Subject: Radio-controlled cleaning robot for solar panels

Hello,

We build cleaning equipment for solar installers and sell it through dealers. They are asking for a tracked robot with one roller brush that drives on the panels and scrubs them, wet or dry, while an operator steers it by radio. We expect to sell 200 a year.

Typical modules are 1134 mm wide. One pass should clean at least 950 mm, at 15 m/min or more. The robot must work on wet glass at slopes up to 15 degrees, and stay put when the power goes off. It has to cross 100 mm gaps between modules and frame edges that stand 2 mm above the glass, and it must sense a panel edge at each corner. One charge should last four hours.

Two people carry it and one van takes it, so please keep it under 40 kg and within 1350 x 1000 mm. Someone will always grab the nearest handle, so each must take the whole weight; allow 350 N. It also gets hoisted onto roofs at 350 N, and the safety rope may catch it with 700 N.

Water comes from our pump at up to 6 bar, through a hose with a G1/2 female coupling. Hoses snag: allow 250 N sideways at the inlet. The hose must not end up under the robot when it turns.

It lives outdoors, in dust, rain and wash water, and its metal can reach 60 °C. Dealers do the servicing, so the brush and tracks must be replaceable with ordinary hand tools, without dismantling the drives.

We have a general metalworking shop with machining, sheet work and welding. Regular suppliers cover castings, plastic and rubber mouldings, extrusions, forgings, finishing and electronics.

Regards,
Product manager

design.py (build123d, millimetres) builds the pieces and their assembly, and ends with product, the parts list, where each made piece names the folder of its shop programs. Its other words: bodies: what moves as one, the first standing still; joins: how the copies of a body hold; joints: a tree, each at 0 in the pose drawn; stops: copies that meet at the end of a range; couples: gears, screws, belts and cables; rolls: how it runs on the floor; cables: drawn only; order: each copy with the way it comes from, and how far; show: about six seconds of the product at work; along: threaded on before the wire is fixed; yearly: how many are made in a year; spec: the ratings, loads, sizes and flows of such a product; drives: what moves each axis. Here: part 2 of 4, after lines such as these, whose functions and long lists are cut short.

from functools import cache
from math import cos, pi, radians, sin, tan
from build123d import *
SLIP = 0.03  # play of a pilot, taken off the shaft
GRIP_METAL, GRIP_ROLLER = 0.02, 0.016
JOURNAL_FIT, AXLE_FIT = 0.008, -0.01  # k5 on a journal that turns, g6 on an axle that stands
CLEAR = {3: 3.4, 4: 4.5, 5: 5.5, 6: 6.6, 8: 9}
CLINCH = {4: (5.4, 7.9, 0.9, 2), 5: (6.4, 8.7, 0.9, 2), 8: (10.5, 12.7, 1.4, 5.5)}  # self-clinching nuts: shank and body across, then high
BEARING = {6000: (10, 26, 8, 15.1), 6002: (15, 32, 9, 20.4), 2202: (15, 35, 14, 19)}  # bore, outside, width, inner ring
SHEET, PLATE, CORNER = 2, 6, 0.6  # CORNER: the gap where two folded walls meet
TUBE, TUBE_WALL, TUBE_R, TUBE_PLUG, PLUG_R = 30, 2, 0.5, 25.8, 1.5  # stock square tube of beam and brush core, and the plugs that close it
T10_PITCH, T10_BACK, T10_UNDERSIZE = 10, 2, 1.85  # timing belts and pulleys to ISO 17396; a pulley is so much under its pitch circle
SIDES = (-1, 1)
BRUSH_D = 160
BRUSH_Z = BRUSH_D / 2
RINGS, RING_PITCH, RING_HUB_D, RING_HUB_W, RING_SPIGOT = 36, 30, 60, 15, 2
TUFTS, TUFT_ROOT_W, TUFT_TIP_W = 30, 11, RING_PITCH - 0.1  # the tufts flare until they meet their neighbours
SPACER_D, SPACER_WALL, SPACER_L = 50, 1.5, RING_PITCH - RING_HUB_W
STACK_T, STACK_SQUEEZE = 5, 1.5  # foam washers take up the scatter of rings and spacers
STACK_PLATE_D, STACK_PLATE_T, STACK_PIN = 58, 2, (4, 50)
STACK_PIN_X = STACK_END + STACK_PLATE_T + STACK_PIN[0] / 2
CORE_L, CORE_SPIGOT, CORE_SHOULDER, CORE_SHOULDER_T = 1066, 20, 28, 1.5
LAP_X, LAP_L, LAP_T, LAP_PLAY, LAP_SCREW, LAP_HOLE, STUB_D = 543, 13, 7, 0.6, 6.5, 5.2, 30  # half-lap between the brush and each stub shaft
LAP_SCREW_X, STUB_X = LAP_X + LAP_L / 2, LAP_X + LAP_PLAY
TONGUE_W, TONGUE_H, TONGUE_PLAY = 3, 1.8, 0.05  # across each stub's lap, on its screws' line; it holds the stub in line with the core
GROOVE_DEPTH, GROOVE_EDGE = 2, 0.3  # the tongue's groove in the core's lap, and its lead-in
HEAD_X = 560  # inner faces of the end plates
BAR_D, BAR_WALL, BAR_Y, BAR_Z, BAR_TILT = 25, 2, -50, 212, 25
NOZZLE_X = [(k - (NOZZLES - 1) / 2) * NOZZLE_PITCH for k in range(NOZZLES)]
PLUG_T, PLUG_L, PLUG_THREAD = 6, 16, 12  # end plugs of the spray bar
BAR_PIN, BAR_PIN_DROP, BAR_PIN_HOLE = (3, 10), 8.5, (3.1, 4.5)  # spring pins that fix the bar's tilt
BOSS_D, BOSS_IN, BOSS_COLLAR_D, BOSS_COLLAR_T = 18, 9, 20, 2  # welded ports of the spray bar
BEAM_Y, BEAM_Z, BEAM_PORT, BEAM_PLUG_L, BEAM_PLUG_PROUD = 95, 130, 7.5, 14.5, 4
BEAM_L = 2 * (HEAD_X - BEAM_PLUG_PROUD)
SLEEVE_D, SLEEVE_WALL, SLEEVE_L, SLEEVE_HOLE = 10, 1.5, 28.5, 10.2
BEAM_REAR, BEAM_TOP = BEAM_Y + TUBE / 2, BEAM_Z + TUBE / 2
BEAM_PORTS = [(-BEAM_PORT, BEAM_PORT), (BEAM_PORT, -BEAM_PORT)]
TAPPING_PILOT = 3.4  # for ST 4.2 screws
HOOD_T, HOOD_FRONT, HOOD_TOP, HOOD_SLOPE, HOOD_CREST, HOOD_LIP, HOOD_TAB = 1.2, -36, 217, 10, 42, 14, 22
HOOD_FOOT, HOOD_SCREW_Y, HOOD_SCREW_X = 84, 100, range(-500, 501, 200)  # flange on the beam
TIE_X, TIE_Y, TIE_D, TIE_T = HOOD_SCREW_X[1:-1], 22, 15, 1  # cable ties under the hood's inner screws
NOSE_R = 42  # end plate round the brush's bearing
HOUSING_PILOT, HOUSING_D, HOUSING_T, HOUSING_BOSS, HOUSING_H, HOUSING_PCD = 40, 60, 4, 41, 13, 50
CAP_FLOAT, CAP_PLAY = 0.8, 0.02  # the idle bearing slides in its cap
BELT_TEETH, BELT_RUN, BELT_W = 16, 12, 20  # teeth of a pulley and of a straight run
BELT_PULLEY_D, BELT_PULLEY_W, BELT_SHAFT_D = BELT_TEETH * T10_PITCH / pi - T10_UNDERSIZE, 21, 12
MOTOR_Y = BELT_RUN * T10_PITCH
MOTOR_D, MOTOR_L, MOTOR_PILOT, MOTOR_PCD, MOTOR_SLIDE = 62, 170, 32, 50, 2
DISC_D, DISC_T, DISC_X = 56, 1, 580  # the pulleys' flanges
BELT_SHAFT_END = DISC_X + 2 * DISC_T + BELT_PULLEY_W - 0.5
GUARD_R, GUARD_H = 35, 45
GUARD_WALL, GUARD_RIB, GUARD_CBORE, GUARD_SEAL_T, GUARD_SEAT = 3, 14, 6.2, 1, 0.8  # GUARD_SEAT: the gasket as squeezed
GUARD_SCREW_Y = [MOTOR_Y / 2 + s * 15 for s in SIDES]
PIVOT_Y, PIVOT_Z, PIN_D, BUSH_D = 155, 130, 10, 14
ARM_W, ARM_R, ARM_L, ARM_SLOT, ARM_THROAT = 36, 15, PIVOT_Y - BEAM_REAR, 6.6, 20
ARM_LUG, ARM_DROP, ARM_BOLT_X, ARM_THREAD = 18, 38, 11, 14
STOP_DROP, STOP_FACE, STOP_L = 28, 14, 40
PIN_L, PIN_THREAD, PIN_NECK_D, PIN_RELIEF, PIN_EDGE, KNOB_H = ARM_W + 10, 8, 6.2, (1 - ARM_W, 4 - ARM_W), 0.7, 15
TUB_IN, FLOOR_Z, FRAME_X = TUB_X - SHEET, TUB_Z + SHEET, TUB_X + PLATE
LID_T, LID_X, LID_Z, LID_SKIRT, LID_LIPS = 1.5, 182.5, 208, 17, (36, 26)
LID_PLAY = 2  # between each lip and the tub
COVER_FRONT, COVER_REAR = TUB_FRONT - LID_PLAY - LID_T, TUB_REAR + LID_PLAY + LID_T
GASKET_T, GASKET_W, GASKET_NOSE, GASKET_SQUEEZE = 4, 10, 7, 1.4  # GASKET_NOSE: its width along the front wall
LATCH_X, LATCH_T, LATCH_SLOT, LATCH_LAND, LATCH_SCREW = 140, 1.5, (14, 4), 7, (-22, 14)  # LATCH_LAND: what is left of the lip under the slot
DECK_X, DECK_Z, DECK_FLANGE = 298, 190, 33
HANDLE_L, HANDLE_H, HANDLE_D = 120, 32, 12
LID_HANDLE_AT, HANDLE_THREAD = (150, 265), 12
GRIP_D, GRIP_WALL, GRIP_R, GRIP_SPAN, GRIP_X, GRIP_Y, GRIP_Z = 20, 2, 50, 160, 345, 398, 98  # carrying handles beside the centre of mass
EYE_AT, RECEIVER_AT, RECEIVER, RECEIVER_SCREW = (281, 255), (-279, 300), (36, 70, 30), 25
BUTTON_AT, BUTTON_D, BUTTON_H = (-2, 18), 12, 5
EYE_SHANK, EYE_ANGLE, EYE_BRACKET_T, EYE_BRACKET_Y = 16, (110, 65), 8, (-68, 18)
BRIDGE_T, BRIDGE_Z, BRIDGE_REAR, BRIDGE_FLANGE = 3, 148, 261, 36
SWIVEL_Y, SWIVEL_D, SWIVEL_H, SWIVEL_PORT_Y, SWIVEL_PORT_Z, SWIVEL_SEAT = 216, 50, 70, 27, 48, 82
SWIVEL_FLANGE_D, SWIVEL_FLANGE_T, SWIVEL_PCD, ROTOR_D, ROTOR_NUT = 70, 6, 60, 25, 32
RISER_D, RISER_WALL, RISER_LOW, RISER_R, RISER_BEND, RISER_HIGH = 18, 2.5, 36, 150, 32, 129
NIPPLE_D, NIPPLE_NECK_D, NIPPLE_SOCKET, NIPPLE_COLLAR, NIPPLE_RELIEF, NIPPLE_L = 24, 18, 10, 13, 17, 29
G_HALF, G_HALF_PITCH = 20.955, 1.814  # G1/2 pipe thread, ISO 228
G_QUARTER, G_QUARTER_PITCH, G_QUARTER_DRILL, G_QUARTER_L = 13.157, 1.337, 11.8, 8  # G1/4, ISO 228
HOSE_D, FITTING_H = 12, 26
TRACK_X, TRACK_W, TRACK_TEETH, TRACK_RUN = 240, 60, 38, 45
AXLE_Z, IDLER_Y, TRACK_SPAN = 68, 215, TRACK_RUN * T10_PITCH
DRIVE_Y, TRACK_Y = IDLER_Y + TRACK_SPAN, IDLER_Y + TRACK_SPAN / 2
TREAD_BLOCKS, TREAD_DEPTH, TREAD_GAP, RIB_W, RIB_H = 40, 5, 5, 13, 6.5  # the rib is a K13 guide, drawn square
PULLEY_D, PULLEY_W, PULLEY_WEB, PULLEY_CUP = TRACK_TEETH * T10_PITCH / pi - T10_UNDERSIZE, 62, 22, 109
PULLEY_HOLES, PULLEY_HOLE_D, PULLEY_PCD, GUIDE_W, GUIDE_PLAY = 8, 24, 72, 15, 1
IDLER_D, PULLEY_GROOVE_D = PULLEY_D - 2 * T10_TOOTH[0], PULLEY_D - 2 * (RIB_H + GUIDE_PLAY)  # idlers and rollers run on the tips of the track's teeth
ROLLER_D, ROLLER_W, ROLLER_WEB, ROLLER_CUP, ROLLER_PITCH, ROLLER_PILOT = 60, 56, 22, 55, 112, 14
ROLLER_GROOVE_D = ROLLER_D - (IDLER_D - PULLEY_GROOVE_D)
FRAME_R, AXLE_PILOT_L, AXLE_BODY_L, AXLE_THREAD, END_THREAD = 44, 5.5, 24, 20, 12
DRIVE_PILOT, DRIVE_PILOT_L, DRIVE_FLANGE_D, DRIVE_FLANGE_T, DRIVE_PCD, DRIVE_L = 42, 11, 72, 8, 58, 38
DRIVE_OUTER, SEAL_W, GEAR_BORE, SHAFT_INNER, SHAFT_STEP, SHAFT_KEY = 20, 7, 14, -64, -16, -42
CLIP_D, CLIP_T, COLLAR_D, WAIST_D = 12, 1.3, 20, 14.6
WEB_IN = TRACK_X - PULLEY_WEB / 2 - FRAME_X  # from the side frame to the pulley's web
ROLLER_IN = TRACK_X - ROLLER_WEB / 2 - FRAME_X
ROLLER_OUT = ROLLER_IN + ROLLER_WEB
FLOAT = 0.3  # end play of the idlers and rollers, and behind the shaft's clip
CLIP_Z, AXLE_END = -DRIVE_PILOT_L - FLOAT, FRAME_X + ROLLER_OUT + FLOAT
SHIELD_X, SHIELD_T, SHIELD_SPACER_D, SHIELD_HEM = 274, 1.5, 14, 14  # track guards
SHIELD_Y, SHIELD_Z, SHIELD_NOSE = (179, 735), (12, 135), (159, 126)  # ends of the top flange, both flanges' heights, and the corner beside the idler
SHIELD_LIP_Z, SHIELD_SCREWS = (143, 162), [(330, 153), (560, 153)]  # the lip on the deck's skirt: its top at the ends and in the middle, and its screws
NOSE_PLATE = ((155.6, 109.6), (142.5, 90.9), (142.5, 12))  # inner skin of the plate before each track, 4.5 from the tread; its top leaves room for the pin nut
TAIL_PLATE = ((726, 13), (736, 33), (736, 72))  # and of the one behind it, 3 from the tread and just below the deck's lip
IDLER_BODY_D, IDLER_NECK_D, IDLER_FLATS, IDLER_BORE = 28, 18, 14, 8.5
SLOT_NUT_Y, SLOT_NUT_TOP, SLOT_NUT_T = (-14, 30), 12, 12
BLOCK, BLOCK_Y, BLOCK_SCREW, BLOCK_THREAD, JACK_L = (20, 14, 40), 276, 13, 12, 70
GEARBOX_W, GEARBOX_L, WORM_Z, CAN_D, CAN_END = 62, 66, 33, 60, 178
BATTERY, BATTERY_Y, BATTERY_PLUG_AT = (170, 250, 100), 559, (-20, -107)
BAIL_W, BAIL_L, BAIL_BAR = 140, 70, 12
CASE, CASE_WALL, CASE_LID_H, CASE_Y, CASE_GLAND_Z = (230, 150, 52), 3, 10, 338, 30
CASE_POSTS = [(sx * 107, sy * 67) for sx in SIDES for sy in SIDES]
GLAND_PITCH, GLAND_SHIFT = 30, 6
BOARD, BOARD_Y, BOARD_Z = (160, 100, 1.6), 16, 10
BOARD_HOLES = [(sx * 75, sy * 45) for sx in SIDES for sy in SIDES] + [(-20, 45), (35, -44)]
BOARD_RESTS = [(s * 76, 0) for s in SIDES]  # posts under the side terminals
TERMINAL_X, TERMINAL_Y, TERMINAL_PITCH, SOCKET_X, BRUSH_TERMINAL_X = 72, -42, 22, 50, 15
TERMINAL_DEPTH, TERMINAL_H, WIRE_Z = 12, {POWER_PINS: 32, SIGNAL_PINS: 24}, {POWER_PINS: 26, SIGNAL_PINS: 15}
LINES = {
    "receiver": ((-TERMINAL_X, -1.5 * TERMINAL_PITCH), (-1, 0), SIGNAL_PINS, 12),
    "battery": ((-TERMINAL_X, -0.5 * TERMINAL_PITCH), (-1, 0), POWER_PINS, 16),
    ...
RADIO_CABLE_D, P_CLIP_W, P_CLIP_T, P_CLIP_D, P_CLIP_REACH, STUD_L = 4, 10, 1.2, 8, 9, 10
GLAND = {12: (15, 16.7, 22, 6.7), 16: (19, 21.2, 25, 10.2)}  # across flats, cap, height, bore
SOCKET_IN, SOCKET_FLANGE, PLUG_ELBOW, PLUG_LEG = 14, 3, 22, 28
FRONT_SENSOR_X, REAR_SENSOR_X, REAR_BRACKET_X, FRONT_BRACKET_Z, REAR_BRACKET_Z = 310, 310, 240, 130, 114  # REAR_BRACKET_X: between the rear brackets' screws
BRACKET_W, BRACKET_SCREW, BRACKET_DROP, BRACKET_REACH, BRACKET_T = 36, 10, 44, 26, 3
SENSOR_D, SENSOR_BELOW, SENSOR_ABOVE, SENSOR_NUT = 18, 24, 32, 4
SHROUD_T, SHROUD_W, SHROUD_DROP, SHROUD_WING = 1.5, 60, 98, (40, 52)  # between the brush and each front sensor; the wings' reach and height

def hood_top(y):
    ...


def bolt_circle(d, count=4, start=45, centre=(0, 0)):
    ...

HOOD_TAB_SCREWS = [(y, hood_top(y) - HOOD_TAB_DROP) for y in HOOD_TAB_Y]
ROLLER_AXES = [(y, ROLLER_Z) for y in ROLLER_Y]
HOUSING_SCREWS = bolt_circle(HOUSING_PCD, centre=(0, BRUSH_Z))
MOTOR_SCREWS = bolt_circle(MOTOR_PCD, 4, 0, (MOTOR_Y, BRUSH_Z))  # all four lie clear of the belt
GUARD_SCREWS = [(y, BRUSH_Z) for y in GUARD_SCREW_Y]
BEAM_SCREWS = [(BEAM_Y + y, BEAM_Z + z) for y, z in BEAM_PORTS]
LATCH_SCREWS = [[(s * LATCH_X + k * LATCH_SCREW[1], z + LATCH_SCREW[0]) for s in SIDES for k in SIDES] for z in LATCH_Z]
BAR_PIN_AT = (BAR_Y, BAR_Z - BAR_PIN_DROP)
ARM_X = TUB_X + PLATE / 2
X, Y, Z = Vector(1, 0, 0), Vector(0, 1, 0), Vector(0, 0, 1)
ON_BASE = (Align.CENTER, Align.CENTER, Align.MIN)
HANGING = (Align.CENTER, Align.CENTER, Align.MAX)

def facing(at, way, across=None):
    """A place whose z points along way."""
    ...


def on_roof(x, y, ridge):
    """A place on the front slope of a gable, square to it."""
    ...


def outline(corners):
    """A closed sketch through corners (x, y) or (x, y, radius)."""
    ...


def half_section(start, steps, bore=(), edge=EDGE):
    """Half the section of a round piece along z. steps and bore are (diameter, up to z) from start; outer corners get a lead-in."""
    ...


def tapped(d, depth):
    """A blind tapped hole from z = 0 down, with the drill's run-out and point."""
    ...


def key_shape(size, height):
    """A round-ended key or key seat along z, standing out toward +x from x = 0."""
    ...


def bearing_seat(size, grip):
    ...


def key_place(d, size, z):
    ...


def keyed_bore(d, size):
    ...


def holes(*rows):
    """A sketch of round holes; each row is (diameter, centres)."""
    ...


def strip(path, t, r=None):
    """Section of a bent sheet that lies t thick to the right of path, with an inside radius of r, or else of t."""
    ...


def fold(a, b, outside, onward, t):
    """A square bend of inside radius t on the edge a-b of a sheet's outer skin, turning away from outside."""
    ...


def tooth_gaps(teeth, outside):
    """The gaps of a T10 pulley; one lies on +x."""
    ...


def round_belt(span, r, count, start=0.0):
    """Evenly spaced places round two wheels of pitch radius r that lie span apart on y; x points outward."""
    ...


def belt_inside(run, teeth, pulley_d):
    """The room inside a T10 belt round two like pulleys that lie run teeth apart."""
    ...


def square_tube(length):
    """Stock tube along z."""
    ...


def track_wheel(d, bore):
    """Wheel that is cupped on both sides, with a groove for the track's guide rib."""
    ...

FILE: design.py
def make_idler():
    seat, width = bearing_seat(6002, GRIP_METAL)
    inner = PULLEY_WEB / 2 - width
    return track_wheel(IDLER_D, [(seat, -inner), (round(seat) - 4, inner), (seat, PULLEY_WEB / 2)])


def make_road_roller():
    seat, width = bearing_seat(6000, GRIP_ROLLER)
    w, web = ROLLER_W / 2, ROLLER_WEB / 2
    steps = [(ROLLER_D, -GUIDE_W / 2), (ROLLER_GROOVE_D, GUIDE_W / 2), (ROLLER_D, w)]
    bore = [(ROLLER_CUP, -web), (seat, width - web), (round(seat) - 4, web - width), (seat, web), (ROLLER_CUP, w)]
    with BuildPart() as roller:
        revolve(half_section(-w, steps, bore), Axis.Z)
    return roller.part


def make_roller_axle():
    end = ROLLER_OUT + FLOAT
    with BuildPart() as axle:
        revolve(half_section(-AXLE_PILOT_L, [(ROLLER_PILOT - SLIP, 0), (20, AXLE_BODY_L), (14, ROLLER_IN), (BEARING[6000][0] + AXLE_FIT, end)]), Axis.Z)
        with Locations(facing(-Z * AXLE_PILOT_L, -Z)):
            add(tapped(8, AXLE_THREAD), mode=Mode.SUBTRACT)
        with Locations((0, 0, end)):
            add(tapped(5, END_THREAD), mode=Mode.SUBTRACT)
    return axle.part


def make_idler_axle():
    """Its flats run in the side frame's slot, and a screw through it clamps it from outside."""
    steps = [(IDLER_NECK_D, 0), (IDLER_BODY_D, AXLE_BODY_L), (COLLAR_D, WEB_IN), (BEARING[6002][0] + AXLE_FIT, WEB_IN + PULLEY_WEB + FLOAT)]
    with BuildPart() as axle:
        revolve(half_section(-AXLE_PILOT_L, steps), Axis.Z)
        Hole(IDLER_BORE / 2)
        with Locations(*[(s * IDLER_FLATS, 0, 0) for s in SIDES]):
            Box(IDLER_FLATS, IDLER_BODY_D, AXLE_PILOT_L, align=HANGING, mode=Mode.SUBTRACT)
    return axle.part


def make_slot_nut():
    """Takes the idler's screw and covers the slot in the tub, whose floor keeps it from turning."""
    (front, rear), low = SLOT_NUT_Y, FLOOR_Z + SHEET + 0.5 - AXLE_Z
    with BuildPart() as nut:
        with BuildSketch():
            add(outline([(front, low, 3), (rear, low, 3), (rear, SLOT_NUT_TOP, 6), (front, SLOT_NUT_TOP, 6)]))
            Circle(4, mode=Mode.SUBTRACT)
        extrude(amount=SLOT_NUT_T)
    return nut.part


def make_tension_block():
    """Stands on the side frame; the jack screw runs along y."""
    high, wide, long = BLOCK
    with BuildPart() as block:
        Box(long, wide, high, align=ON_BASE)
        with Locations(*[facing(X * s * BLOCK_SCREW, -Z) for s in SIDES]):
            add(tapped(5, BLOCK_THREAD), mode=Mode.SUBTRACT)
        extrude(Plane.XZ * holes((6, [(0, high / 2)])), wide, both=True, mode=Mode.SUBTRACT)
    return block.part


def make_right_track_guard():
    """Shuts the track's side up to the deck. Both long edges are folded outward, and the upper one has a lip on the deck's skirt; it comes off over the carrying handle."""
    t, (front, rear), (low, high), (nose_y, nose_z) = SHIELD_T, SHIELD_Y, SHIELD_Z, SHIELD_NOSE
    out, (end, crest), r = DECK_X - SHIELD_X, SHIELD_LIP_Z, 2 * SHIELD_T
    before, behind, top = NOSE_PLATE[-1][0] - t, TAIL_PLATE[-1][0] + t, TAIL_PLATE[-1][1]  # the web reaches the outer skins of both end plates
    web = [(before, low + r, 4), (TAIL_PLATE[0][0] + 3, low + r), (behind, TAIL_PLATE[1][1] - 1), (behind, top), (rear, top), (rear, high - r),
           (front, high - r), (front, nose_z), (nose_y, nose_z, 12), (before, NOSE_PLATE[1][1] + 1)]
    above_lip = [(front, end), (SHIELD_SCREWS[0][0] - 20, crest), (SHIELD_SCREWS[1][0] + 20, crest), (rear, end), (rear, crest + t), (front, crest + t)]
    with BuildPart() as guard:
        with BuildSketch():
            add(outline(web))
            with Locations((GRIP_Y, GRIP_Z)):
                SlotCenterToCenter(GRIP_SPAN, GRIP_D + 3, mode=Mode.SUBTRACT)
            add(holes((CLEAR[5], ROLLER_AXES)), mode=Mode.SUBTRACT)
        extrude(amount=t)
        extrude(Plane.YZ.offset(front) * strip([(crest + t, out), (high, out), (high, 0), (high - 2 * r, 0)], t), rear - front)
        extrude(Plane.YZ.offset(IDLER_Y) * strip([(low + 2 * r, 0), (low, 0), (low, SHIELD_HEM)], t), TRACK_SPAN)
        extrude(Plane.XY.offset(out) * outline(above_lip), t, mode=Mode.SUBTRACT)
        extrude(Plane.XY.offset(out) * holes((CLEAR[5] + 0.5, SHIELD_SCREWS)), t, mode=Mode.SUBTRACT)
    return guard.part


def make_left_track_guard():
    with BuildPart() as guard:
        add(mirror(make_right_track_guard(), Plane.XY, mode=Mode.PRIVATE))
    return guard.part


def make_nose_plate():
    """Shuts the front of a track; its outer end is welded to the track guard"""
    with BuildPart() as plate:
        extrude(Plane.YZ * strip(NOSE_PLATE, SHIELD_T), SHIELD_X - TRACK_X, both=True)
    return plate.part


def make_tail_plate():
    """Shuts the rear of a track below the deck's lip, and is welded like the nose plate"""
    with BuildPart() as plate:
        extrude(Plane.YZ * strip(TAIL_PLATE, SHIELD_T), SHIELD_X - TRACK_X, both=True)
    return plate.part


def make_guard_spacer():
    """Holds a roller on its axle, and the guard off the track."""
    length = SHIELD_X - AXLE_END
    with BuildPart() as spacer:
        revolve(half_section(0, [(SHIELD_SPACER_D, length)], [(CLEAR[5], length)], 0), Axis.Z)
    return spacer.part


# ---------------------------------------------------------------- head
def make_head_arm():
    """Fork between beam and side frame; its origin lies on the pivot"""
    side = [(0, ARM_R), (-ARM_L, ARM_R), (-ARM_L, -ARM_DROP, 3), (ARM_LUG - ARM_L, -ARM_DROP, 3), (ARM_LUG - ARM_L, -ARM_R, 9), (0, -ARM_R)]
    with BuildPart() as arm:
        with BuildSketch(Plane.YZ):
            add(outline(side))
            Circle(ARM_R)
            Circle(PIN_D / 2, mode=Mode.SUBTRACT)
        extrude(amount=ARM_W / 2, both=True)
        with Locations((0, -ARM_THROAT, 0)):
            Box(ARM_SLOT, 3 * ARM_R, 2 * ARM_DROP, align=(Align.CENTER, Align.MIN, Align.CENTER), mode=Mode.SUBTRACT)
        with Locations(*[facing((s * ARM_BOLT_X, -ARM_L, 0), -Y) for s in SIDES]):
            add(tapped(6, ARM_THREAD), mode=Mode.SUBTRACT)
        extrude(Plane.XZ * holes((6, [(0, -STOP_DROP)])), ARM_L, mode=Mode.SUBTRACT)
    return arm.part


def make_quick_pin():
    """Undone by hand to take the head off; z = 0 is the knob's underside, and the tip is M8"""
    steps = [(PIN_THREAD, PIN_RELIEF[0]), (PIN_NECK_D, PIN_RELIEF[1]), (PIN_D - 0.05, 0), (14, KNOB_H - 5), (18, KNOB_H)]
    with BuildPart() as pin:
        revolve(half_section(-PIN_L, steps, edge=PIN_EDGE), Axis.Z)
    return pin.part


BEAM_BOLT_X = [s * ARM_X + k * ARM_BOLT_X for s in SIDES for k in SIDES]
BEAM_SENSOR_X = [s * FRONT_SENSOR_X + k * BRACKET_SCREW for s in SIDES for k in SIDES]


def make_head_beam():
    """Square tube along x; sleeves pass through its front wall and bear the arms' screws"""
    bolts = [(x, 0) for x in BEAM_BOLT_X]
    with BuildPart() as beam:
        add(square_tube(BEAM_L), rotation=(0, 90, 0))
        extrude(Plane.XZ * holes((SLEEVE_HOLE, bolts)), TUBE, mode=Mode.SUBTRACT)
        extrude(Plane.XZ * holes((CLEAR[6], bolts), (TAPPING_PILOT, [(x, FRONT_BRACKET_Z - BEAM_Z) for x in BEAM_SENSOR_X])), -TUBE, mode=Mode.SUBTRACT)
        extrude(holes((TAPPING_PILOT, [(x, HOOD_SCREW_Y - BEAM_Y) for x in HOOD_SCREW_X])), TUBE, mode=Mode.SUBTRACT)
    return beam.part


def make_beam_plug():
    """Stands proud of each end of the beam, so that its weld lies behind the end plate's seat (z = 0), which is faced after welding"""
    with BuildPart() as plug:
        with BuildSketch():
            RectangleRounded(TUBE_PLUG, TUBE_PLUG, PLUG_R)
            add(holes((5, BEAM_PORTS)), mode=Mode.SUBTRACT)
        extrude(amount=-BEAM_PLUG_L)
    return plug.part


def make_beam_sleeve():
    with BuildPart() as sleeve:
        Cylinder(SLEEVE_D / 2, SLEEVE_L)
        Hole(SLEEVE_D / 2 - SLEEVE_WALL)
    return sleeve.part


def make_hood():
    t, x, foot = HOOD_T, HEAD_X - 2 * HOOD_T, BEAM_TOP + HOOD_T
    path = [(HOOD_FRONT, HOOD_TOP - HOOD_LIP), (HOOD_FRONT, HOOD_TOP), (HOOD_CREST, hood_top(HOOD_CREST)), (HOOD_FOOT, foot), (BEAM_REAR, foot)]
    up = Vector(0, sin(radians(HOOD_SLOPE)), cos(radians(HOOD_SLOPE)))
    a, b = (Vector(0, y, hood_top(y)) for y in (HOOD_FRONT + 8, HOOD_CREST - 4))
    tab = [(p.Y, p.Z, *r) for p, r in ((a - up * 2 * t, ()), (a - up * HOOD_TAB, (4,)), (b - up * HOOD_TAB, (4,)), (b - up * 2 * t, ()))]
    with BuildPart() as hood:
        extrude(Plane.YZ * strip(path, t), x, both=True)
        for s in SIDES:
            add(fold(a + X * s * x, b + X * s * x, up, X * s, t))
            with BuildSketch(Plane.YZ.offset(s * HEAD_X)):
                add(outline(tab))
                add(holes((CLINCH[4][0], HOOD_TAB_SCREWS)), mode=Mode.SUBTRACT)
            extrude(amount=-s * t)
        extrude(Plane.XY.offset(foot) * holes((CLEAR[4], [(x, HOOD_SCREW_Y) for x in HOOD_SCREW_X])), -t, mode=Mode.SUBTRACT)
    return hood.part


def end_plate(rear, threads):
    """Closes the hood, and carries spray bar, beam and brush bearing; rear is its outline below the beam."""
    ear, low = BAR_D / 2, BRUSH_Z - NOSE_R
    corners = [(BAR_Y - ear - 0.5, BAR_Z + ear + 2, ear), (HOOD_CREST + 2, hood_top(HOOD_CREST) + 2, 10), (HOOD_FOOT + 2, BEAM_TOP + 3, 6), (BEAM_REAR + 3, BEAM_TOP + 3, 4), *rear,
               (-NOSE_R - 8, low, NOSE_R), (-26, BAR_Z - 33, 18), (BAR_Y - ear - 0.5, BAR_Z - ear + 5, 9)]
    with BuildPart() as plate:
        with BuildSketch():
            add(outline(corners))
            add(holes((HOUSING_PILOT, [(0, BRUSH_Z)]), (4, HOUSING_SCREWS), (CLEAR[4], HOOD_TAB_SCREWS), (CLEAR[5], BEAM_SCREWS), (CLEAR[6], [(BAR_Y, BAR_Z)]),
                      (BAR_PIN[0], [BAR_PIN_AT]), *threads), mode=Mode.SUBTRACT)
        extrude(amount=PLATE)
    return plate.part


def make_right_end_plate():
    return end_plate([(BEAM_REAR + 3, BEAM_Z - TUBE / 2 - 6, 8), (28, BRUSH_Z - NOSE_R, 30)], [])


def make_left_end_plate():
    """Reaches back to the brush motor, whose slots tension the belt"""
    back, low, high = MOTOR_Y + NOSE_R, BRUSH_Z - NOSE_R, BRUSH_Z + NOSE_R
    with BuildPart() as plate:
        add(end_plate([(BEAM_REAR + 3, high, 6), (back, high, NOSE_R - 2), (back, low, NOSE_R - 2)], [(5, GUARD_SCREWS)]))
        with BuildSketch():
            with Locations((MOTOR_Y, BRUSH_Z)):
                SlotCenterToCenter(MOTOR_SLIDE, MOTOR_PILOT + 0.4)
            with Locations(*MOTOR_SCREWS):
                SlotCenterToCenter(MOTOR_SLIDE, CLEAR[5])
        extrude(amount=PLATE, mode=Mode.SUBTRACT)
    return plate.part


def make_spray_bar():
    """Tube along x, drilled for the nozzles' ports below and the inlet's above."""
    with BuildPart() as bar:
        with BuildSketch(Plane.YZ):
            Circle(BAR_D / 2)
            Circle(BAR_D / 2 - BAR_WALL, mode=Mode.SUBTRACT)
        extrude(amount=HEAD_X - PLUG_T, both=True)
        extrude(holes((BOSS_D, [(x, 0) for x in NOZZLE_X])), -BAR_D, mode=Mode.SUBTRACT)
        extrude(holes((BOSS_D, [(0, 0)])), BAR_D, mode=Mode.SUBTRACT)
    return bar.part


def make_bar_plug():
    """Welded into each end of the spray bar, in a jig that clocks it by its pin hole; z = 0 is the tube's end."""
    with BuildPart() as plug:
        revolve(half_section(-PLUG_L, [(BAR_D - 2 * BAR_WALL - 0.2, 0), (BAR_D, PLUG_T)]), Axis.Z)
        with Locations((0, 0, PLUG_T)):
            add(tapped(6, PLUG_THREAD), mode=Mode.SUBTRACT)
        extrude(Plane.XY.offset(PLUG_T) * holes((BAR_PIN_HOLE[0], [(-BAR_PIN_DROP, 0)])), -BAR_PIN_HOLE[1], mode=Mode.SUBTRACT)
    return plug.part


def make_port_boss():
    """Welded into the spray bar, and tapped G1/4; z = 0 is the tube's crown."""
    with BuildPart() as boss:
        revolve(half_section(-BOSS_IN, [(BOSS_D - 0.2, 0), (BOSS_COLLAR_D, BOSS_COLLAR_T)]), Axis.Z)
        Hole(G_QUARTER / 2)
    return boss.part


def make_brush_core():
    """Its square drives the rings"""
    return square_tube(CORE_L)


def lap_holes(d, z):
    return Plane.YZ * holes((d, [(s * LAP_SCREW, z) for s in SIDES]))


def make_core_end():
    """Its shoulder stops on the core's end (z = 0), where it is welded. Its lap is cut after that and lies on the stub's, so the brush lifts out after two screws a side"""
    lap, screws = LAP_X - CORE_L / 2, LAP_SCREW_X - CORE_L / 2
    flank = [(0, TONGUE_W / 2 + GROOVE_EDGE), (GROOVE_EDGE, TONGUE_W / 2), (GROOVE_DEPTH, TONGUE_W / 2)]
    groove = outline([(x, screws + s * z) for s in SIDES for x, z in flank[::s]])
    with BuildPart() as end:
        with BuildSketch(Plane.XY.offset(-CORE_SPIGOT)):
            RectangleRounded(TUBE_PLUG, TUBE_PLUG, PLUG_R)
        extrude(amount=CORE_SPIGOT + lap + LAP_L)
        with BuildSketch():
            RectangleRounded(CORE_SHOULDER, CORE_SHOULDER, PLUG_R)
        extrude(amount=CORE_SHOULDER_T)
        with Locations((0, 0, lap)):
            Box(TUBE, TUBE, LAP_L, align=(Align.MAX, Align.CENTER, Align.MIN), mode=Mode.SUBTRACT)
        extrude(Plane.XZ * groove, TUBE, both=True, mode=Mode.SUBTRACT)
        extrude(lap_holes(5, screws), TUBE, mode=Mode.SUBTRACT)
        extrude(Plane.XZ * holes((STACK_PIN[0], [(0, STACK_PIN_X - CORE_L / 2)])), TUBE, both=True, mode=Mode.SUBTRACT)
    return end.part


def make_stack_plate():
    """Keeps the rings on the core, behind a spring pin"""
    with BuildPart() as plate:
        with BuildSketch():
            Circle(STACK_PLATE_D / 2)
            Rectangle(TUBE_PLUG + 0.4, TUBE_PLUG + 0.4, mode=Mode.SUBTRACT)
        extrude(amount=STACK_PLATE_T)
    return plate.part


def make_ring_spacer():
    with BuildPart() as spacer:
        Cylinder(SPACER_D / 2, SPACER_L)
        Hole(SPACER_D / 2 - SPACER_WALL)
    return spacer.part


def make_stack_washer():
    with BuildPart() as washer:
        Cylinder(RING_HUB_D / 2 - 1, STACK_T, align=ON_BASE)
        Hole(SPACER_D / 2 - SPACER_WALL)
    return washer.part


STUB_BODY, STUB_SEAT = HEAD_X - 1 - STUB_X, HEAD_X + 1 - STUB_X  # from the lap's tip to the collar, and to the bearing
BRUSH_KEY_X = DISC_X + DISC_T + BELT_PULLEY_W / 2


def stub(beyond):
    """Shaft that stays in its bearing. That aligns itself, so the tongue on the lap keeps the shaft straight; z = 0 is the lap's tip"""
    screws = LAP_SCREW_X - STUB_X
    with BuildPart() as part:
        revolve(half_section(0, [(STUB_D, STUB_BODY), (BEARING[2202][3], STUB_SEAT), *beyond]), Axis.Z)
        with Locations((TONGUE_H + STUB_D / 2, 0, 0), (-LAP_T - STUB_D / 2, 0, 0)):
            Box(STUB_D, STUB_D + 2, LAP_L, align=ON_BASE, mode=Mode.SUBTRACT)
        with BuildSketch(Plane.YZ):
            Rectangle(STUB_D + 2, LAP_L, align=(Align.CENTER, Align.MIN))
            with Locations((0, screws)):
                Rectangle(STUB_D + 2, TONGUE_W - TONGUE_PLAY, mode=Mode.SUBTRACT)
        extrude(amount=TONGUE_H, mode=Mode.SUBTRACT)
        extrude(lap_holes(LAP_HOLE, screws), LAP_T, both=True, mode=Mode.SUBTRACT)
    return part.part


def make_idle_stub():
    d, _, width, _ = BEARING[2202]
    return stub([(d + JOURNAL_FIT, STUB_SEAT + width)])


def make_drive_stub():
    end = BELT_SHAFT_END - STUB_X
    with BuildPart() as part:
        add(stub([(BEARING[2202][0] + JOURNAL_FIT, DISC_X - STUB_X), (BELT_SHAFT_D - SLIP, end)]))
        with Locations(key_place(BELT_SHAFT_D, 4, BRUSH_KEY_X - STUB_X)):
            add(key_shape(4, 4), mode=Mode.SUBTRACT)
        with Locations((0, 0, end)):
            add(tapped(5, END_THREAD), mode=Mode.SUBTRACT)
    return part.part


HOUSING_SHOULDER, HOUSING_RELIEF = 1 + BEARING[2202][2] - PLATE, 1.2


def brush_housing(grip, shoulder, mouth):
    """Seat for a sealed 2202, which aligns itself by 1.5 degrees; z = 0 is the end plate's outer face."""
    seat, _ = bearing_seat(2202, grip)
    steps = [(HOUSING_PILOT - SLIP, 0), (HOUSING_D, HOUSING_T), (HOUSING_BOSS, HOUSING_H)]
    with BuildPart() as housing:
        revolve(half_section(0.5 - PLATE, steps, [(seat, shoulder), (round(seat) - 4, shoulder + HOUSING_RELIEF), (mouth, HOUSING_H)]), Axis.Z)
        extrude(holes((CLEAR[4], bolt_circle(HOUSING_PCD))), HOUSING_T, mode=Mode.SUBTRACT)
    return housing.part


def make_bearing_housing():
    """Its N7 seat locates the brush."""
    return brush_housing(GRIP_METAL, HOUSING_SHOULDER, 18)


def make_bearing_cap():
    """Its G7 seat lets the brush grow and shrink."""
    return brush_housing(-CAP_PLAY, HOUSING_SHOULDER + CAP_FLOAT, 0)


GUARD_HOLES = [(y - MOTOR_Y / 2, 0) for y in GUARD_SCREW_Y]


def make_belt_guard():
    """Round-ended cover over the brush's belt; its rim stands on z = 0, and a rib inside the belt takes the screws."""
    with BuildPart() as guard:
        with BuildSketch():
            SlotCenterToCenter(MOTOR_Y, 2 * GUARD_R)
        extrude(amount=GUARD_H)
        chamfer(guard.edges().group_by(Axis.Z)[-1], 1.5)
        with BuildSketch():
            SlotCenterToCenter(MOTOR_Y, 2 * (GUARD_R - GUARD_WALL))
            SlotCenterToCenter(GUARD_SCREW_Y[1] - GUARD_SCREW_Y[0], GUARD_RIB, mode=Mode.SUBTRACT)
        extrude(amount=GUARD_H - GUARD_WALL, mode=Mode.SUBTRACT)
        with Locations(*[(x, y, GUARD_H) for x, y in GUARD_HOLES]):
            CounterBoreHole(CLEAR[5] / 2, 4.75, GUARD_CBORE)
    return guard.part


def make_guard_gasket():
    with BuildPart() as seal:
        with BuildSketch():
            SlotCenterToCenter(MOTOR_Y, 2 * GUARD_R)
            add(holes((HOUSING_D + 2, [(s * MOTOR_Y / 2, 0) for s in SIDES]), (6, GUARD_HOLES)), mode=Mode.SUBTRACT)
        extrude(amount=GUARD_SEAL_T)
    return seal.part


# ---------------------------------------------------------------- water inlet and board
RISER_WAY = Vector(sin(radians(RISER_BEND)), 0, cos(radians(RISER_BEND)))
RISER_KNEE = Z * (RISER_LOW + RISER_R * tan(radians(RISER_BEND / 2)))
RISER_TIP = RISER_KNEE + RISER_WAY * (RISER_HIGH + RISER_R * tan(radians(RISER_BEND / 2)))


def make_riser():
    with BuildPart() as riser:
        with BuildLine():
            FilletPolyline((0, 0, 0), RISER_KNEE, RISER_TIP, radius=RISER_R)
        with BuildSketch():
            Circle(RISER_D / 2)
            Circle(RISER_D / 2 - RISER_WALL, mode=Mode.SUBTRACT)
        sweep()
    return riser.part

def make_hose_nipple():
    """Brazed on the riser; the pump hose screws on its G1/2 thread."""
    steps = [(NIPPLE_D, NIPPLE_COLLAR), (NIPPLE_NECK_D, NIPPLE_RELIEF), (G_HALF, NIPPLE_L)]
    with BuildPart() as nipple:
        revolve(half_section(0, steps, [(RISER_D + 0.1, NIPPLE_SOCKET), (RISER_D - 2 * RISER_WALL, NIPPLE_L)]), Axis.Z)
    return nipple.part


def terminal_place(name):
    (x, y), (wx, wy), _, _ = LINES[name]
    return facing((x, y, BOARD[2]), Z, Vector(wx, wy, 0))


def pin_row(pins):
    count, pitch, _ = pins
    return [(0, (k - (count - 1) / 2) * pitch) for k in range(count)]


def make_controller_board():
    """Three H-bridges, relay with precharge, fuses, converter and microcontroller"""
    with BuildPart() as board:
        with BuildSketch():
            RectangleRounded(*BOARD[:2], 3)
            add(holes((3.2, BOARD_HOLES)), mode=Mode.SUBTRACT)
        extrude(amount=BOARD[2])
        for name, (_, _, pins, _) in LINES.items():
            extrude(terminal_place(name) * holes((pins[2], pin_row(pins))), -BOARD[2], mode=Mode.SUBTRACT)
    return board.part


# ---------------------------------------------------------------- standard parts
def hexagon(flats, z=0):
    with BuildSketch(Plane.XY.offset(z)) as sketch:
        RegularPolygon(flats / 2, 6, major_radius=False)
    return sketch.sketch


def shank(d, length):
    tip = min(0.12 * d, 0.6)
    return [(0, -length), (d / 2 - tip, -length), (d / 2, tip - length), (d / 2, 0)]


@cache
def make_cap_screw(d, length):
    head, key = {3: (5.5, 2.5), 4: (7, 3), 5: (8.5, 4), 6: (10, 5), 8: (13, 6)}[d]
    with BuildPart() as screw:
        revolve(Plane.XZ * outline([*shank(d, length), (head / 2, 0), (head / 2, 0.9 * d), (head / 2 - 0.1 * d, d), (0, d)]), Axis.Z)
        extrude(hexagon(key, d), -0.55 * d, mode=Mode.SUBTRACT)
    return screw.part


@cache
def make_button_screw(d, length):
    head, high, key = {4: (7.6, 2.2, 2.5), 5: (9.5, 2.75, 3), 6: (10.5, 3.3, 4)}[d]
    with BuildPart() as screw:
        revolve(Plane.XZ * outline([*shank(d, length), (head / 2, 0), (head / 2, 0.2 * high), (0.36 * head, high, 0.8 * high), (0, high)]), Axis.Z)
        extrude(hexagon(key, high), -0.6 * high, mode=Mode.SUBTRACT)
    return screw.part


@cache
def make_hex_bolt(d, length):
    flats, high = {5: (8, 3.5), 6: (10, 4)}[d]
    with BuildPart() as bolt:
        revolve(Plane.XZ * outline([*shank(d, length), (0, 0)]), Axis.Z)
        extrude(hexagon(flats), high)
    return bolt.part


@cache
def make_spring_pin(d, length):
    """ISO 8752, hanging from z = 0."""
    with BuildPart() as pin:
        revolve(half_section(-length, [(d + 0.06, 0)], [(0.6 * d, 0)], 0.2), Axis.Z)
    return pin.part


@cache
def make_tapping_screw(length):
    with BuildPart() as screw:
        revolve(Plane.XZ * outline([(0, -length), (0.4, -length), (2.1, 3.4 - length), (2.1, 0), (4, 0), (4, 3.4, 1.6), (0, 3.4)]), Axis.Z)
        with Locations(Pos(0, 0, 3.4), Pos(0, 0, 3.4) * Rot(0, 0, 90)):
            Box(4, 0.9, 2, align=HANGING, mode=Mode.SUBTRACT)
    return screw.part


@cache
def make_thumb_screw():
    with BuildPart() as screw:
        revolve(Plane.XZ * outline([*shank(5, 8), (5, 0), (5, 7.5), (10, 7.5, 0.5), (10, 11.5, 0.5), (0, 11.5)]), Axis.Z)
        extrude(Plane.XY.offset(7) * holes((1.6, bolt_circle(20.6, 20))), 5, mode=Mode.SUBTRACT)
    return screw.part


def make_thumb_nut():
    """DIN 467 M8."""
    with BuildPart() as nut:
        revolve(half_section(0, [(16, 2), (30, 8)], [(PIN_THREAD, 8)]), Axis.Z)
        extrude(holes((1.6, bolt_circle(30.6, 30))), 8, mode=Mode.SUBTRACT)
    return nut.part


@cache
def make_nut(d, flats, high):
    with BuildPart() as nut:
        extrude(hexagon(flats), high)
        Hole(d / 2)
    return nut.part


@cache
def make_washer(bore, d, t):
    with BuildPart() as washer:
        Cylinder(d / 2, t, align=ON_BASE)
        Hole(bore / 2)
    return washer.part


@cache
def make_clinch_nut(d):
    pilot, body, sunk, high = CLINCH[d]
    with BuildPart() as nut:
        revolve(half_section(-sunk, [(pilot, 0), (body, high)], [(d, high)], 0), Axis.Z)
    return nut.part


def make_stud():
    """Self-clinching M4 stud; its head is flush with z = 0."""
    with BuildPart() as stud:
        Cylinder(2, STUD_L, align=ON_BASE)
        chamfer(stud.edges().group_by(Axis.Z)[-1], 0.45)
    return stud.part


def make_insert_nut():
    """ISO 10511 M4."""
    with BuildPart() as nut:
        extrude(hexagon(7), 3.2)
        Cylinder(3.3, 5, align=ON_BASE)
        Hole(2)
    return nut.part


@cache
def make_inner_ring(size):
    bore, _, width, ring = BEARING[size]
    with BuildPart() as part:
        revolve(half_section(0, [(ring, width)], [(bore, width)], 0.3), Axis.Z)
    return part.part


@cache
def make_outer_ring(size):
    """With the balls and both seals."""
    _, d, width, ring = BEARING[size]
    with BuildPart() as part:
        revolve(half_section(0, [(d, width)], [(d - 5, 0.3), (ring + 0.1, width - 0.3), (d - 5, width)], 0.3), Axis.Z)
    return part.part


def make_lip_seal():
    seat = BEARING[6002][1]
    with BuildPart() as seal:
        revolve(half_section(0, [(seat, SEAL_W)], [(seat - 4, 2), (COLLAR_D, 4), (COLLAR_D + 2, SEAL_W)], 0.3), Axis.Z)
    return seal.part


def make_e_clip():
    with BuildPart() as clip:
        with BuildSketch():
            Circle(11.5)
            Circle(CLIP_D / 2, mode=Mode.SUBTRACT)
            Polygon((0, -5.2), (4, -5.2), (12, -6.5), (12, 6.5), (4, 5.2), (0, 5.2), align=None, mode=Mode.SUBTRACT)
        extrude(amount=CLIP_T)
    return clip.part


@cache
def make_gland(d):
    flats, cap, high, bore = GLAND[d]
    with BuildPart() as gland:
        revolve(Plane.XZ * outline([(0, -8), (d / 2, -8), (d / 2, 5.5), (cap / 2, 5.5), (cap / 2, high, 0.2 * cap), (0, high)]), Axis.Z)
        extrude(hexagon(flats), 3.5)
        Hole(bore / 2)
    return gland.part


# ---------------------------------------------------------------- bought units
def make_track():
    """T10 belt with tread blocks and a guide rib; x is up and y along the track"""
    gaps = round_belt(TRACK_SPAN, TRACK_TEETH * T10_PITCH / 2 / pi, TREAD_BLOCKS, 0.5)
    inside = belt_inside(TRACK_RUN, TRACK_TEETH, PULLEY_D)
    with BuildPart() as track:
        with BuildSketch(Plane.XY.offset(-TRACK_W / 2)):
            SlotCenterToCenter(TRACK_SPAN, 2 * AXLE_Z, rotation=90)
            SlotCenterToCenter(TRACK_SPAN, PULLEY_D - 2 * RIB_H, rotation=90, mode=Mode.SUBTRACT)
            with Locations(*[at * Pos(AXLE_Z, 0) for at in gaps]):
                Rectangle(2 * TREAD_DEPTH, TREAD_GAP, mode=Mode.SUBTRACT)
        extrude(amount=TRACK_W)
        add([Solid.extrude(Pos(0, 0, s * RIB_W / 2) * inside, Z * s * TRACK_W) for s in SIDES], mode=Mode.SUBTRACT)
    return track.part


def make_brush_belt():
    inside = belt_inside(BELT_RUN, BELT_TEETH, BELT_PULLEY_D)
    with BuildPart() as belt:
        with BuildSketch(Plane.XY.offset(-BELT_W / 2)):
            SlotCenterToCenter(MOTOR_Y, BELT_PULLEY_D + 2 * T10_BACK, rotation=90)
            add(inside, mode=Mode.SUBTRACT)
        extrude(amount=BELT_W)
    return belt.part


def make_brush_pulley():
    """Flanged T10 pulley, on the brush and on its motor"""
    w = BELT_PULLEY_W / 2
    with BuildPart() as pulley:
        revolve(half_section(-w - DISC_T, [(DISC_D, -w), (BELT_PULLEY_D, w), (DISC_D, w + DISC_T)], edge=0), Axis.Z)
        extrude(tooth_gaps(BELT_TEETH, BELT_PULLEY_D), w, both=True, mode=Mode.SUBTRACT)
        extrude(keyed_bore(BELT_SHAFT_D, 4), 2 * w, both=True, mode=Mode.SUBTRACT)
    return pulley.part


GEARBOX_THREADS = [(s, y, z) for s in SIDES for y, z in bolt_circle(DRIVE_PCD)]


def make_track_motor():
    """Worm gearmotor with its output along x; either face can be the flange"""
    w, half = GEARBOX_W / 2, GEARBOX_L / 2
    with BuildPart() as motor:
        with BuildSketch(Plane.YZ):
            RectangleRounded(GEARBOX_L, GEARBOX_L, 10)
        extrude(amount=w, both=True)
        with Locations(facing((0, half, WORM_Z), -Y)):
            Cylinder(22, GEARBOX_L + 6, align=ON_BASE)
        with Locations(facing((0, -half - 4, WORM_Z), -Y)):
            Cylinder(CAN_D / 2, CAN_END - half - 4, align=ON_BASE)
        fillet(motor.edges().group_by(Axis.Y)[0], 5)
        extrude(Plane.YZ * holes((25.1, [(0, 0)])), w, both=True, mode=Mode.SUBTRACT)
        for s in SIDES:
            extrude(Plane.YZ.offset(s * w) * holes((DRIVE_PILOT, [(0, 0)])), -s * 6, mode=Mode.SUBTRACT)
            extrude(Plane.YZ.offset(s * w) * holes((5, bolt_circle(DRIVE_PCD))), -s * 12, mode=Mode.SUBTRACT)
    return motor.part


def make_track_motor_output():
    with BuildPart() as sleeve:
        Cylinder(12.5, GEARBOX_W - 18)
        extrude(keyed_bore(GEAR_BORE, 5), GEARBOX_W, both=True, mode=Mode.SUBTRACT)
    return sleeve.part


def make_brush_motor():
    """Planetary gearmotor; its face is z = 0"""
    with BuildPart() as motor:
        steps = [(MOTOR_D - 8, 8 - MOTOR_L), (MOTOR_D - 3, -58), (MOTOR_D, 0), (MOTOR_PILOT, 4)]
        revolve(half_section(-MOTOR_L, steps, [(0, -20), (15.1, 4)], 1), Axis.Z)
        extrude(holes((5, bolt_circle(MOTOR_PCD, 4, 0))), -12, mode=Mode.SUBTRACT)
    return motor.part


def make_brush_motor_shaft():
    end = BELT_SHAFT_END - HEAD_X
    with BuildPart() as shaft:
        revolve(half_section(-19.9, [(15, DISC_X - HEAD_X), (BELT_SHAFT_D - SLIP, end)], edge=0.3), Axis.Z)
        with Locations(key_place(BELT_SHAFT_D, 4, BRUSH_KEY_X - HEAD_X)):
            add(key_shape(4, 4), mode=Mode.SUBTRACT)
        with Locations((0, 0, end)):
            add(tapped(5, END_THREAD), mode=Mode.SUBTRACT)
    return shaft.part


def make_bristle_ring():
    """Black nylon tufts in a hub with a square bore; its spigots centre the spacers."""
    hub, tip, spigot, w = RING_HUB_D / 2, BRUSH_D / 2, SPACER_D / 2 - SPACER_WALL - 0.15, RING_HUB_W / 2
    half = [(0, w + RING_SPIGOT), (spigot, w + RING_SPIGOT), (spigot, w), (hub, w), (hub, TUFT_ROOT_W / 2), (tip, TUFT_TIP_W / 2)]
    with BuildPart() as ring:
        revolve(Plane.XZ * outline(half + [(r, -z) for r, z in half[::-1]]), Axis.Z)
        with BuildSketch():
            with PolarLocations(0, TUFTS, 180 / TUFTS):
                Polygon((hub + 1, -0.4), (tip + 1, -1), (tip + 1, 1), (hub + 1, 0.4), align=None)
            Rectangle(TUBE + 0.3, TUBE + 0.3)
        extrude(amount=TUFT_TIP_W, both=True, mode=Mode.SUBTRACT)
    return ring.part


def make_lid_latch():
    """Toggle latch, shut past centre; x is up from the edge that its claw draws down"""
    (screw_x, screw_y), over, t = LATCH_SCREW, LID_PLAY + LID_T + 0.2, LATCH_T
    with BuildPart() as latch:
        with BuildSketch():
            with Locations((screw_x, 0)):
                RectangleRounded(20, 2 * screw_y + 10, 4)
            add(holes((CLEAR[4], [(screw_x, s * screw_y) for s in SIDES])), mode=Mode.SUBTRACT)
        extrude(amount=t)
        lever = [(-13, t), (-13, 11, 4), (-46, 12, 10), (-62, 13), (-62, 11), (-44, 8), (-31, t)]
        extrude(Plane.XZ * outline(lever), 10, both=True)
        hook = [(0, LID_PLAY - 1), (2.5, LID_PLAY - 1), (2.5, over + t, 1.5), (-16, over + t), (-16, over), (0, over)]
        extrude(Plane.XZ * outline(hook), LATCH_SLOT[0] / 2 - 1.2, both=True)
    return latch.part


def make_cable_tie():
    """Screw-on mount with its tie; the origin lies under the screw"""
    with BuildPart() as tie:
        with BuildSketch():
            with Locations((0, TIE_Y / 2 - 3)):
                RectangleRounded(10, TIE_Y + 6, 1)
            Circle(CLEAR[4] / 2, mode=Mode.SUBTRACT)
        extrude(amount=TIE_T)
        with BuildSketch(Plane.YZ):
            with Locations((TIE_Y, TIE_D / 2 + TIE_T + 0.2)):
                Circle(TIE_D / 2 + TIE_T)
                Circle(TIE_D / 2, mode=Mode.SUBTRACT)
        extrude(amount=2.5, both=True)
    return tie.part


def make_cable_clip():
    """Rubber-lined P-clip; its cable runs along y"""
    loop = [(P_CLIP_REACH, P_CLIP_D / 2)]
    with BuildPart() as clip:
        with BuildSketch():
            with Locations((-P_CLIP_W / 2, 0)):
                Rectangle(P_CLIP_W / 2 + P_CLIP_REACH, P_CLIP_W, align=(Align.MIN, Align.CENTER))
            Circle(CLEAR[4] / 2, mode=Mode.SUBTRACT)
        extrude(amount=P_CLIP_T)
        extrude(Plane.XZ * holes((P_CLIP_D - 0.2, loop)), P_CLIP_W / 2, both=True)
        extrude(Plane.XZ * holes((RADIO_CABLE_D + 0.2, loop)), P_CLIP_W / 2, both=True, mode=Mode.SUBTRACT)
    return clip.part


def make_handle():
    """Bow handle along y, tapped M5 in its feet."""
    half, high = HANDLE_L / 2, HANDLE_H - HANDLE_D / 2
    with BuildPart() as handle:
        with BuildLine():
            FilletPolyline((0, -half, 0), (0, -half, high), (0, half, high), (0, half, 0), radius=14)
        with BuildSketch():
            with Locations((0, -half)):
                Circle(HANDLE_D / 2)
        sweep()
        extrude(holes((5, [(0, s * half) for s in SIDES])), HANDLE_THREAD, mode=Mode.SUBTRACT)
    return handle.part


def make_rope_eye():
    """M8 eye whose ring turns into the pull; drawn in one piece"""
    with BuildPart() as eye:
        revolve(Plane.XZ * outline([*shank(8, EYE_SHANK), (10, 0), (10, 3), (7, 7), (0, 7)]), Axis.Z)
        with Locations(facing((0, 0, 19), X)):
            Torus(14, 4)
    return eye.part


def make_swivel_body():
    """Rotary union: water comes down the rotor and leaves by the G1/4 port toward -y. A 6905 bearing at each end bears the riser, 55 apart"""
    bore = [(0, SWIVEL_FLANGE_T), (ROTOR_D, SWIVEL_PORT_Z - 7), (ROTOR_D + 8, SWIVEL_PORT_Z + 7), (ROTOR_D, SWIVEL_H)]
    with BuildPart() as body:
        revolve(half_section(0, [(SWIVEL_FLANGE_D, SWIVEL_FLANGE_T), (SWIVEL_D, SWIVEL_H)], bore), Axis.Z)
        extrude(Plane.XZ.offset(SWIVEL_PORT_Y) * holes((22, [(0, SWIVEL_PORT_Z)])), -7)
        extrude(Plane.XZ * holes((G_QUARTER, [(0, SWIVEL_PORT_Z)])), SWIVEL_D, mode=Mode.SUBTRACT)
        extrude(holes((CLEAR[5], bolt_circle(SWIVEL_PCD))), SWIVEL_FLANGE_T, mode=Mode.SUBTRACT)
    return body.part


def make_swivel_rotor():
    """Its cutting ring and nut grip the riser."""
    top = SWIVEL_SEAT + 14
    steps = [(ROTOR_D - 0.05, SWIVEL_H + 0.2), (ROTOR_NUT, SWIVEL_H + 6), (ROTOR_D + 1, top)]
    with BuildPart() as rotor:
        revolve(half_section(SWIVEL_FLANGE_T + 0.2, steps, [(0, SWIVEL_PORT_Z - 6), (RISER_D - 2 * RISER_WALL, SWIVEL_SEAT), (RISER_D, top)]), Axis.Z)
        extrude(Plane.XZ * holes((10, [(0, SWIVEL_PORT_Z)])), SWIVEL_D, both=True, mode=Mode.SUBTRACT)
        with BuildSketch(Plane.XY.offset(SWIVEL_SEAT - 2)):
            RegularPolygon(ROTOR_NUT / 2, 6, major_radius=False)
            Circle(ROTOR_D / 2, mode=Mode.SUBTRACT)
        extrude(amount=14)
    return rotor.part


def make_hose_fitting():
    """Push-in fitting for 12 mm hose, G1/4."""
    with BuildPart() as fitting:
        extrude(hexagon(19), 6)
        revolve(half_section(-G_QUARTER_L, [(G_QUARTER, 0), (18.6, FITTING_H - 4), (14, FITTING_H - 2), (19, FITTING_H)]), Axis.Z)
        Hole(4)
        with Locations((0, 0, FITTING_H)):
            Cylinder(HOSE_D / 2, 16, align=HANGING, mode=Mode.SUBTRACT)
    return fitting.part


def make_nozzle():
    """Flat fan nozzle, G1/4. Once its body is tight, the tip is turned along the bar and locked by the cap nut."""
    with BuildPart() as nozzle:
        extrude(hexagon(17), 4)
        extrude(hexagon(17, 5.5), 6)
        revolve(half_section(-G_QUARTER_L, [(G_QUARTER, 6), (10.5, 15)]), Axis.Z)
        revolve(half_section(-G_QUARTER_L, [(6, 10), (1.6, 15)], edge=0), Axis.Z, mode=Mode.SUBTRACT)
        with Locations((0, 0, 15)):
            Box(12, 1.2, 4, mode=Mode.SUBTRACT)
    return nozzle.part


def bail(play):
    """The battery's handle, folded flat toward +y."""
    with BuildSketch() as sketch:
        with Locations((0, (BAIL_L - BAIL_BAR) / 2)):
            RectangleRounded(BAIL_W + 2 * play, BAIL_L + BAIL_BAR + 2 * play, 5)
        with Locations((0, BAIL_L - BAIL_BAR - play)):
            Rectangle(BAIL_W - 2 * (BAIL_BAR + play), 2 * BAIL_L, align=(Align.CENTER, Align.MAX), mode=Mode.SUBTRACT)
    return sketch.sketch


def make_battery():
    with BuildPart() as battery:
        Box(*BATTERY, align=ON_BASE)
        fillet(battery.edges(), 5)
        extrude(Plane.XY.offset(BATTERY[2]) * bail(0.5), -BAIL_BAR, mode=Mode.SUBTRACT)
        with Locations((0, BAIL_L + 8, BATTERY[2])):
            Box(60, 24, BAIL_BAR + 6, align=HANGING, mode=Mode.SUBTRACT)  # for the fingers
        with Locations((*BATTERY_PLUG_AT, BATTERY[2])):
            Box(20, 10, 10, align=HANGING, mode=Mode.SUBTRACT)
    return battery.part


def make_battery_handle():
    """Swings up about the pack's middle once the strap is off; its pins are undrawn"""
    with BuildPart() as handle:
        extrude(bail(0), -BAIL_BAR)
        fillet(handle.edges().group_by(Axis.Z)[-1], 3)
    return handle.part


def make_battery_plug():
    with BuildPart() as plug:
        Box(30, 16, 18, align=ON_BASE)
        fillet(plug.edges().filter_by(Axis.X).group_by(Axis.Z)[-1], 4)
        Box(20.04, 10.04, 9.5, align=HANGING)
    return plug.part


def case_gland(name):
    (x, y), (wx, wy), _, _ = LINES[name]
    return facing((wx * CASE[0] / 2 if wx else x, wy * CASE[1] / 2 if wy else y / TERMINAL_PITCH * GLAND_PITCH + GLAND_SHIFT, CASE_GLAND_Z), (wx, wy, 0))


def case_shell(high):
    with BuildPart() as shell:
        with BuildSketch():
            RectangleRounded(*CASE[:2], 8)
        extrude(amount=high)
        with BuildSketch(Plane.XY.offset(CASE_WALL)):
            RectangleRounded(CASE[0] - 2 * CASE_WALL, CASE[1] - 2 * CASE_WALL, 5)
            add(holes((12, CASE_POSTS)), mode=Mode.SUBTRACT)
        extrude(amount=high, mode=Mode.SUBTRACT)
    return shell.part


def make_control_case():
    """Sealed case with brass inserts, drilled for the glands"""
    with BuildPart() as case:
        add(case_shell(CASE[2]))
        extrude(Pos(0, BOARD_Y) * holes((7.5, BOARD_HOLES), (5, BOARD_RESTS)), BOARD_Z)
        extrude(Pos(0, BOARD_Y, BOARD_Z) * holes((3, BOARD_HOLES)), -7.5, mode=Mode.SUBTRACT)
        extrude(holes((4, CASE_POSTS)), 11, mode=Mode.SUBTRACT)
        extrude(Plane.XY.offset(CASE[2]) * holes((4, CASE_POSTS)), -12, mode=Mode.SUBTRACT)
        for name, (*_, gland) in LINES.items():
            extrude(case_gland(name) * holes((gland + 0.3, [(0, 0)])), -CASE_WALL, mode=Mode.SUBTRACT)
    return case.part


def make_case_lid():
    with BuildPart() as lid:
        add(case_shell(CASE_LID_H))
        extrude(holes((CLEAR[4], CASE_POSTS)), CASE_LID_H, mode=Mode.SUBTRACT)
    return lid.part


@cache
def make_terminal(pins):
    """Keyed plug in its header; the wires come from +x."""
    count, pitch, hole = pins
    with BuildPart() as terminal:
        Box(8.2, count * pitch + 1.4, 11, align=ON_BASE)
        with Locations((0, 0, 11)):
            Box(TERMINAL_DEPTH, count * pitch + 1.4, TERMINAL_H[pins] - 11, align=ON_BASE)
        fillet(terminal.edges().filter_by(Axis.Y).group_by(Axis.Z)[-1], 2)
        extrude(holes((hole - 0.2, pin_row(pins))), -3.5)
    return terminal.part


def panel_part(start, steps, bore=()):
    """A round part through a panel whose outer face is z = 0."""
    with BuildPart() as part:
        revolve(half_section(start, steps, bore), Axis.Z)
    return part.part


@cache
def make_socket(d):
    return panel_part(-SOCKET_IN, [(d, 0), (d + 6, SOCKET_FLANGE), (d, SOCKET_FLANGE + 10)])


@cache
def make_angled_plug(d):
    """Its coupling nut screws on the socket, and its cable leaves toward +x."""
    with BuildPart() as plug:
        add(panel_part(0, [(d + 5, 14), (d + 2, PLUG_ELBOW + d / 2 + 1)], [(d, 10.5), (0, PLUG_ELBOW + d / 2 + 1)]))
        extrude(Plane.YZ * holes((d - 2, [(0, PLUG_ELBOW)])), PLUG_LEG)
    return plug.part


def make_charging_socket():
    """With its cap on."""
    return panel_part(-30, [(20, -16), (22, 0), (28, 3), (25, 14)])


def make_stop_button():
    return panel_part(-34, [(20, -16), (22, 0), (29, 5), (18, 14), (40, 25)])


def make_lamp():
    return panel_part(-30, [(20, -16), (22, 0), (28, 4), (24, 13)])


def make_main_switch():
    with BuildPart() as switch:
        add(panel_part(-34, [(27, -SHEET), (22, 9), (16, 14)]))
        with Locations((0, 0, 14)):
            Box(20, 6, 14, align=ON_BASE)
    return switch.part


def make_edge_sensor():
    """M18 x 1; it looks along -z."""
    with BuildPart() as sensor:
        revolve(half_section(-SENSOR_BELOW, [(SENSOR_D, 16), (17, SENSOR_ABOVE)], [(14, 0.5 - SENSOR_BELOW), (0, SENSOR_ABOVE)]), Axis.Z)
    return sensor.part


def make_receiver():
    with BuildPart() as case:
        Box(*RECEIVER, align=ON_BASE)
        fillet(case.edges().filter_by(Axis.X), 3)
        Cylinder(3.9, 4, align=HANGING)
        extrude(holes((4, [(0, s * RECEIVER_SCREW) for s in SIDES])), 9, mode=Mode.SUBTRACT)
    return case.part


def make_receiver_window():
    with BuildPart() as window:
        with BuildSketch(Plane.YZ.offset(-RECEIVER[0] / 2)):
            with Locations((0, RECEIVER[2] / 2)):
                RectangleRounded(*RECEIVER[1:], 3)
        extrude(amount=-6)
    return window.part


def make_receiver_button():
    """Dark rubber cap on the pairing button."""
    with BuildPart() as cap:
        with Locations((*BUTTON_AT, RECEIVER[2])):
            Cylinder(BUTTON_D / 2, BUTTON_H, align=ON_BASE)
        fillet(cap.edges().group_by(Axis.Z)[-1], 2)
    return cap.part


# ---------------------------------------------------------------- places: left copies first, then right
def outward(x, points, way=1):
    """On both sides, x from the middle, at each (y, z), facing out (or in, with way = -1)."""
    return [facing((s * x, y, z), X * s * way) for s in SIDES for y, z in points]


def left(x, points, way=1):
    return outward(x, points, way)[:len(points)]


def right(x, points, way=1):
    return outward(x, points, way)[len(points):]


def on_wall(y, way, points):
    return [facing((x, y, z), Y * way) for x, z in points]


def at_latches(off, way=1):
    """At each latch's screws, off the outer face of the tub's end wall."""
    return [at for (y, s), points in zip(END_WALLS, LATCH_SCREWS) for at in on_wall(y + s * off, s * way, points)]


def pair(x, z):
    return [(-x, z), (x, z)]


def flat_plate(x):
    return Plane.YZ.offset(x).location


UNDER = Rot(180, 0, 0)
DRIVE, IDLER, BRUSH, MOTOR = [(DRIVE_Y, AXLE_Z)], [(IDLER_Y, AXLE_Z)], [(0, BRUSH_Z)], [(MOTOR_Y, BRUSH_Z)]
BAR = Pos(0, BAR_Y, BAR_Z) * Rot(-BAR_TILT, 0, 0)
PORTS = [BAR * Pos(x, 0, -BAR_D / 2) * UNDER for x in NOZZLE_X] + [BAR * Pos(0, 0, BAR_D / 2)]
ON_PORT = Pos(0, 0, BOSS_COLLAR_T)
SWIVEL = Pos(0, SWIVEL_Y, BRIDGE_Z)
RISER = SWIVEL * Pos(0, 0, SWIVEL_SEAT)
TRAY = Pos(0, BATTERY_Y, FLOOR_Z)
CONTROL = Pos(0, CASE_Y, FLOOR_Z)
CIRCUIT = CONTROL * Pos(0, BOARD_Y, BOARD_Z)
RADIO, LID_HANDLE = on_roof(*RECEIVER_AT, DECK_Z), on_roof(*LID_HANDLE_AT, LID_Z)
UNDER_LID = Pos(0, 0, -LID_T - GASKET_T)
STUBS = outward(STUB_X, BRUSH)
GUARD = facing((-HEAD_X - PLATE, MOTOR_Y / 2, BRUSH_Z), -X, Y)
BRACKETS = [Pos(s * x, y, z) for x, y, z in ((FRONT_SENSOR_X, BEAM_REAR + SHROUD_T, FRONT_BRACKET_Z), (REAR_SENSOR_X, COVER_REAR, REAR_BRACKET_Z)) for s in SIDES]
SENSORS = [at * Pos(0, BRACKET_REACH, -BRACKET_DROP) for at in BRACKETS]
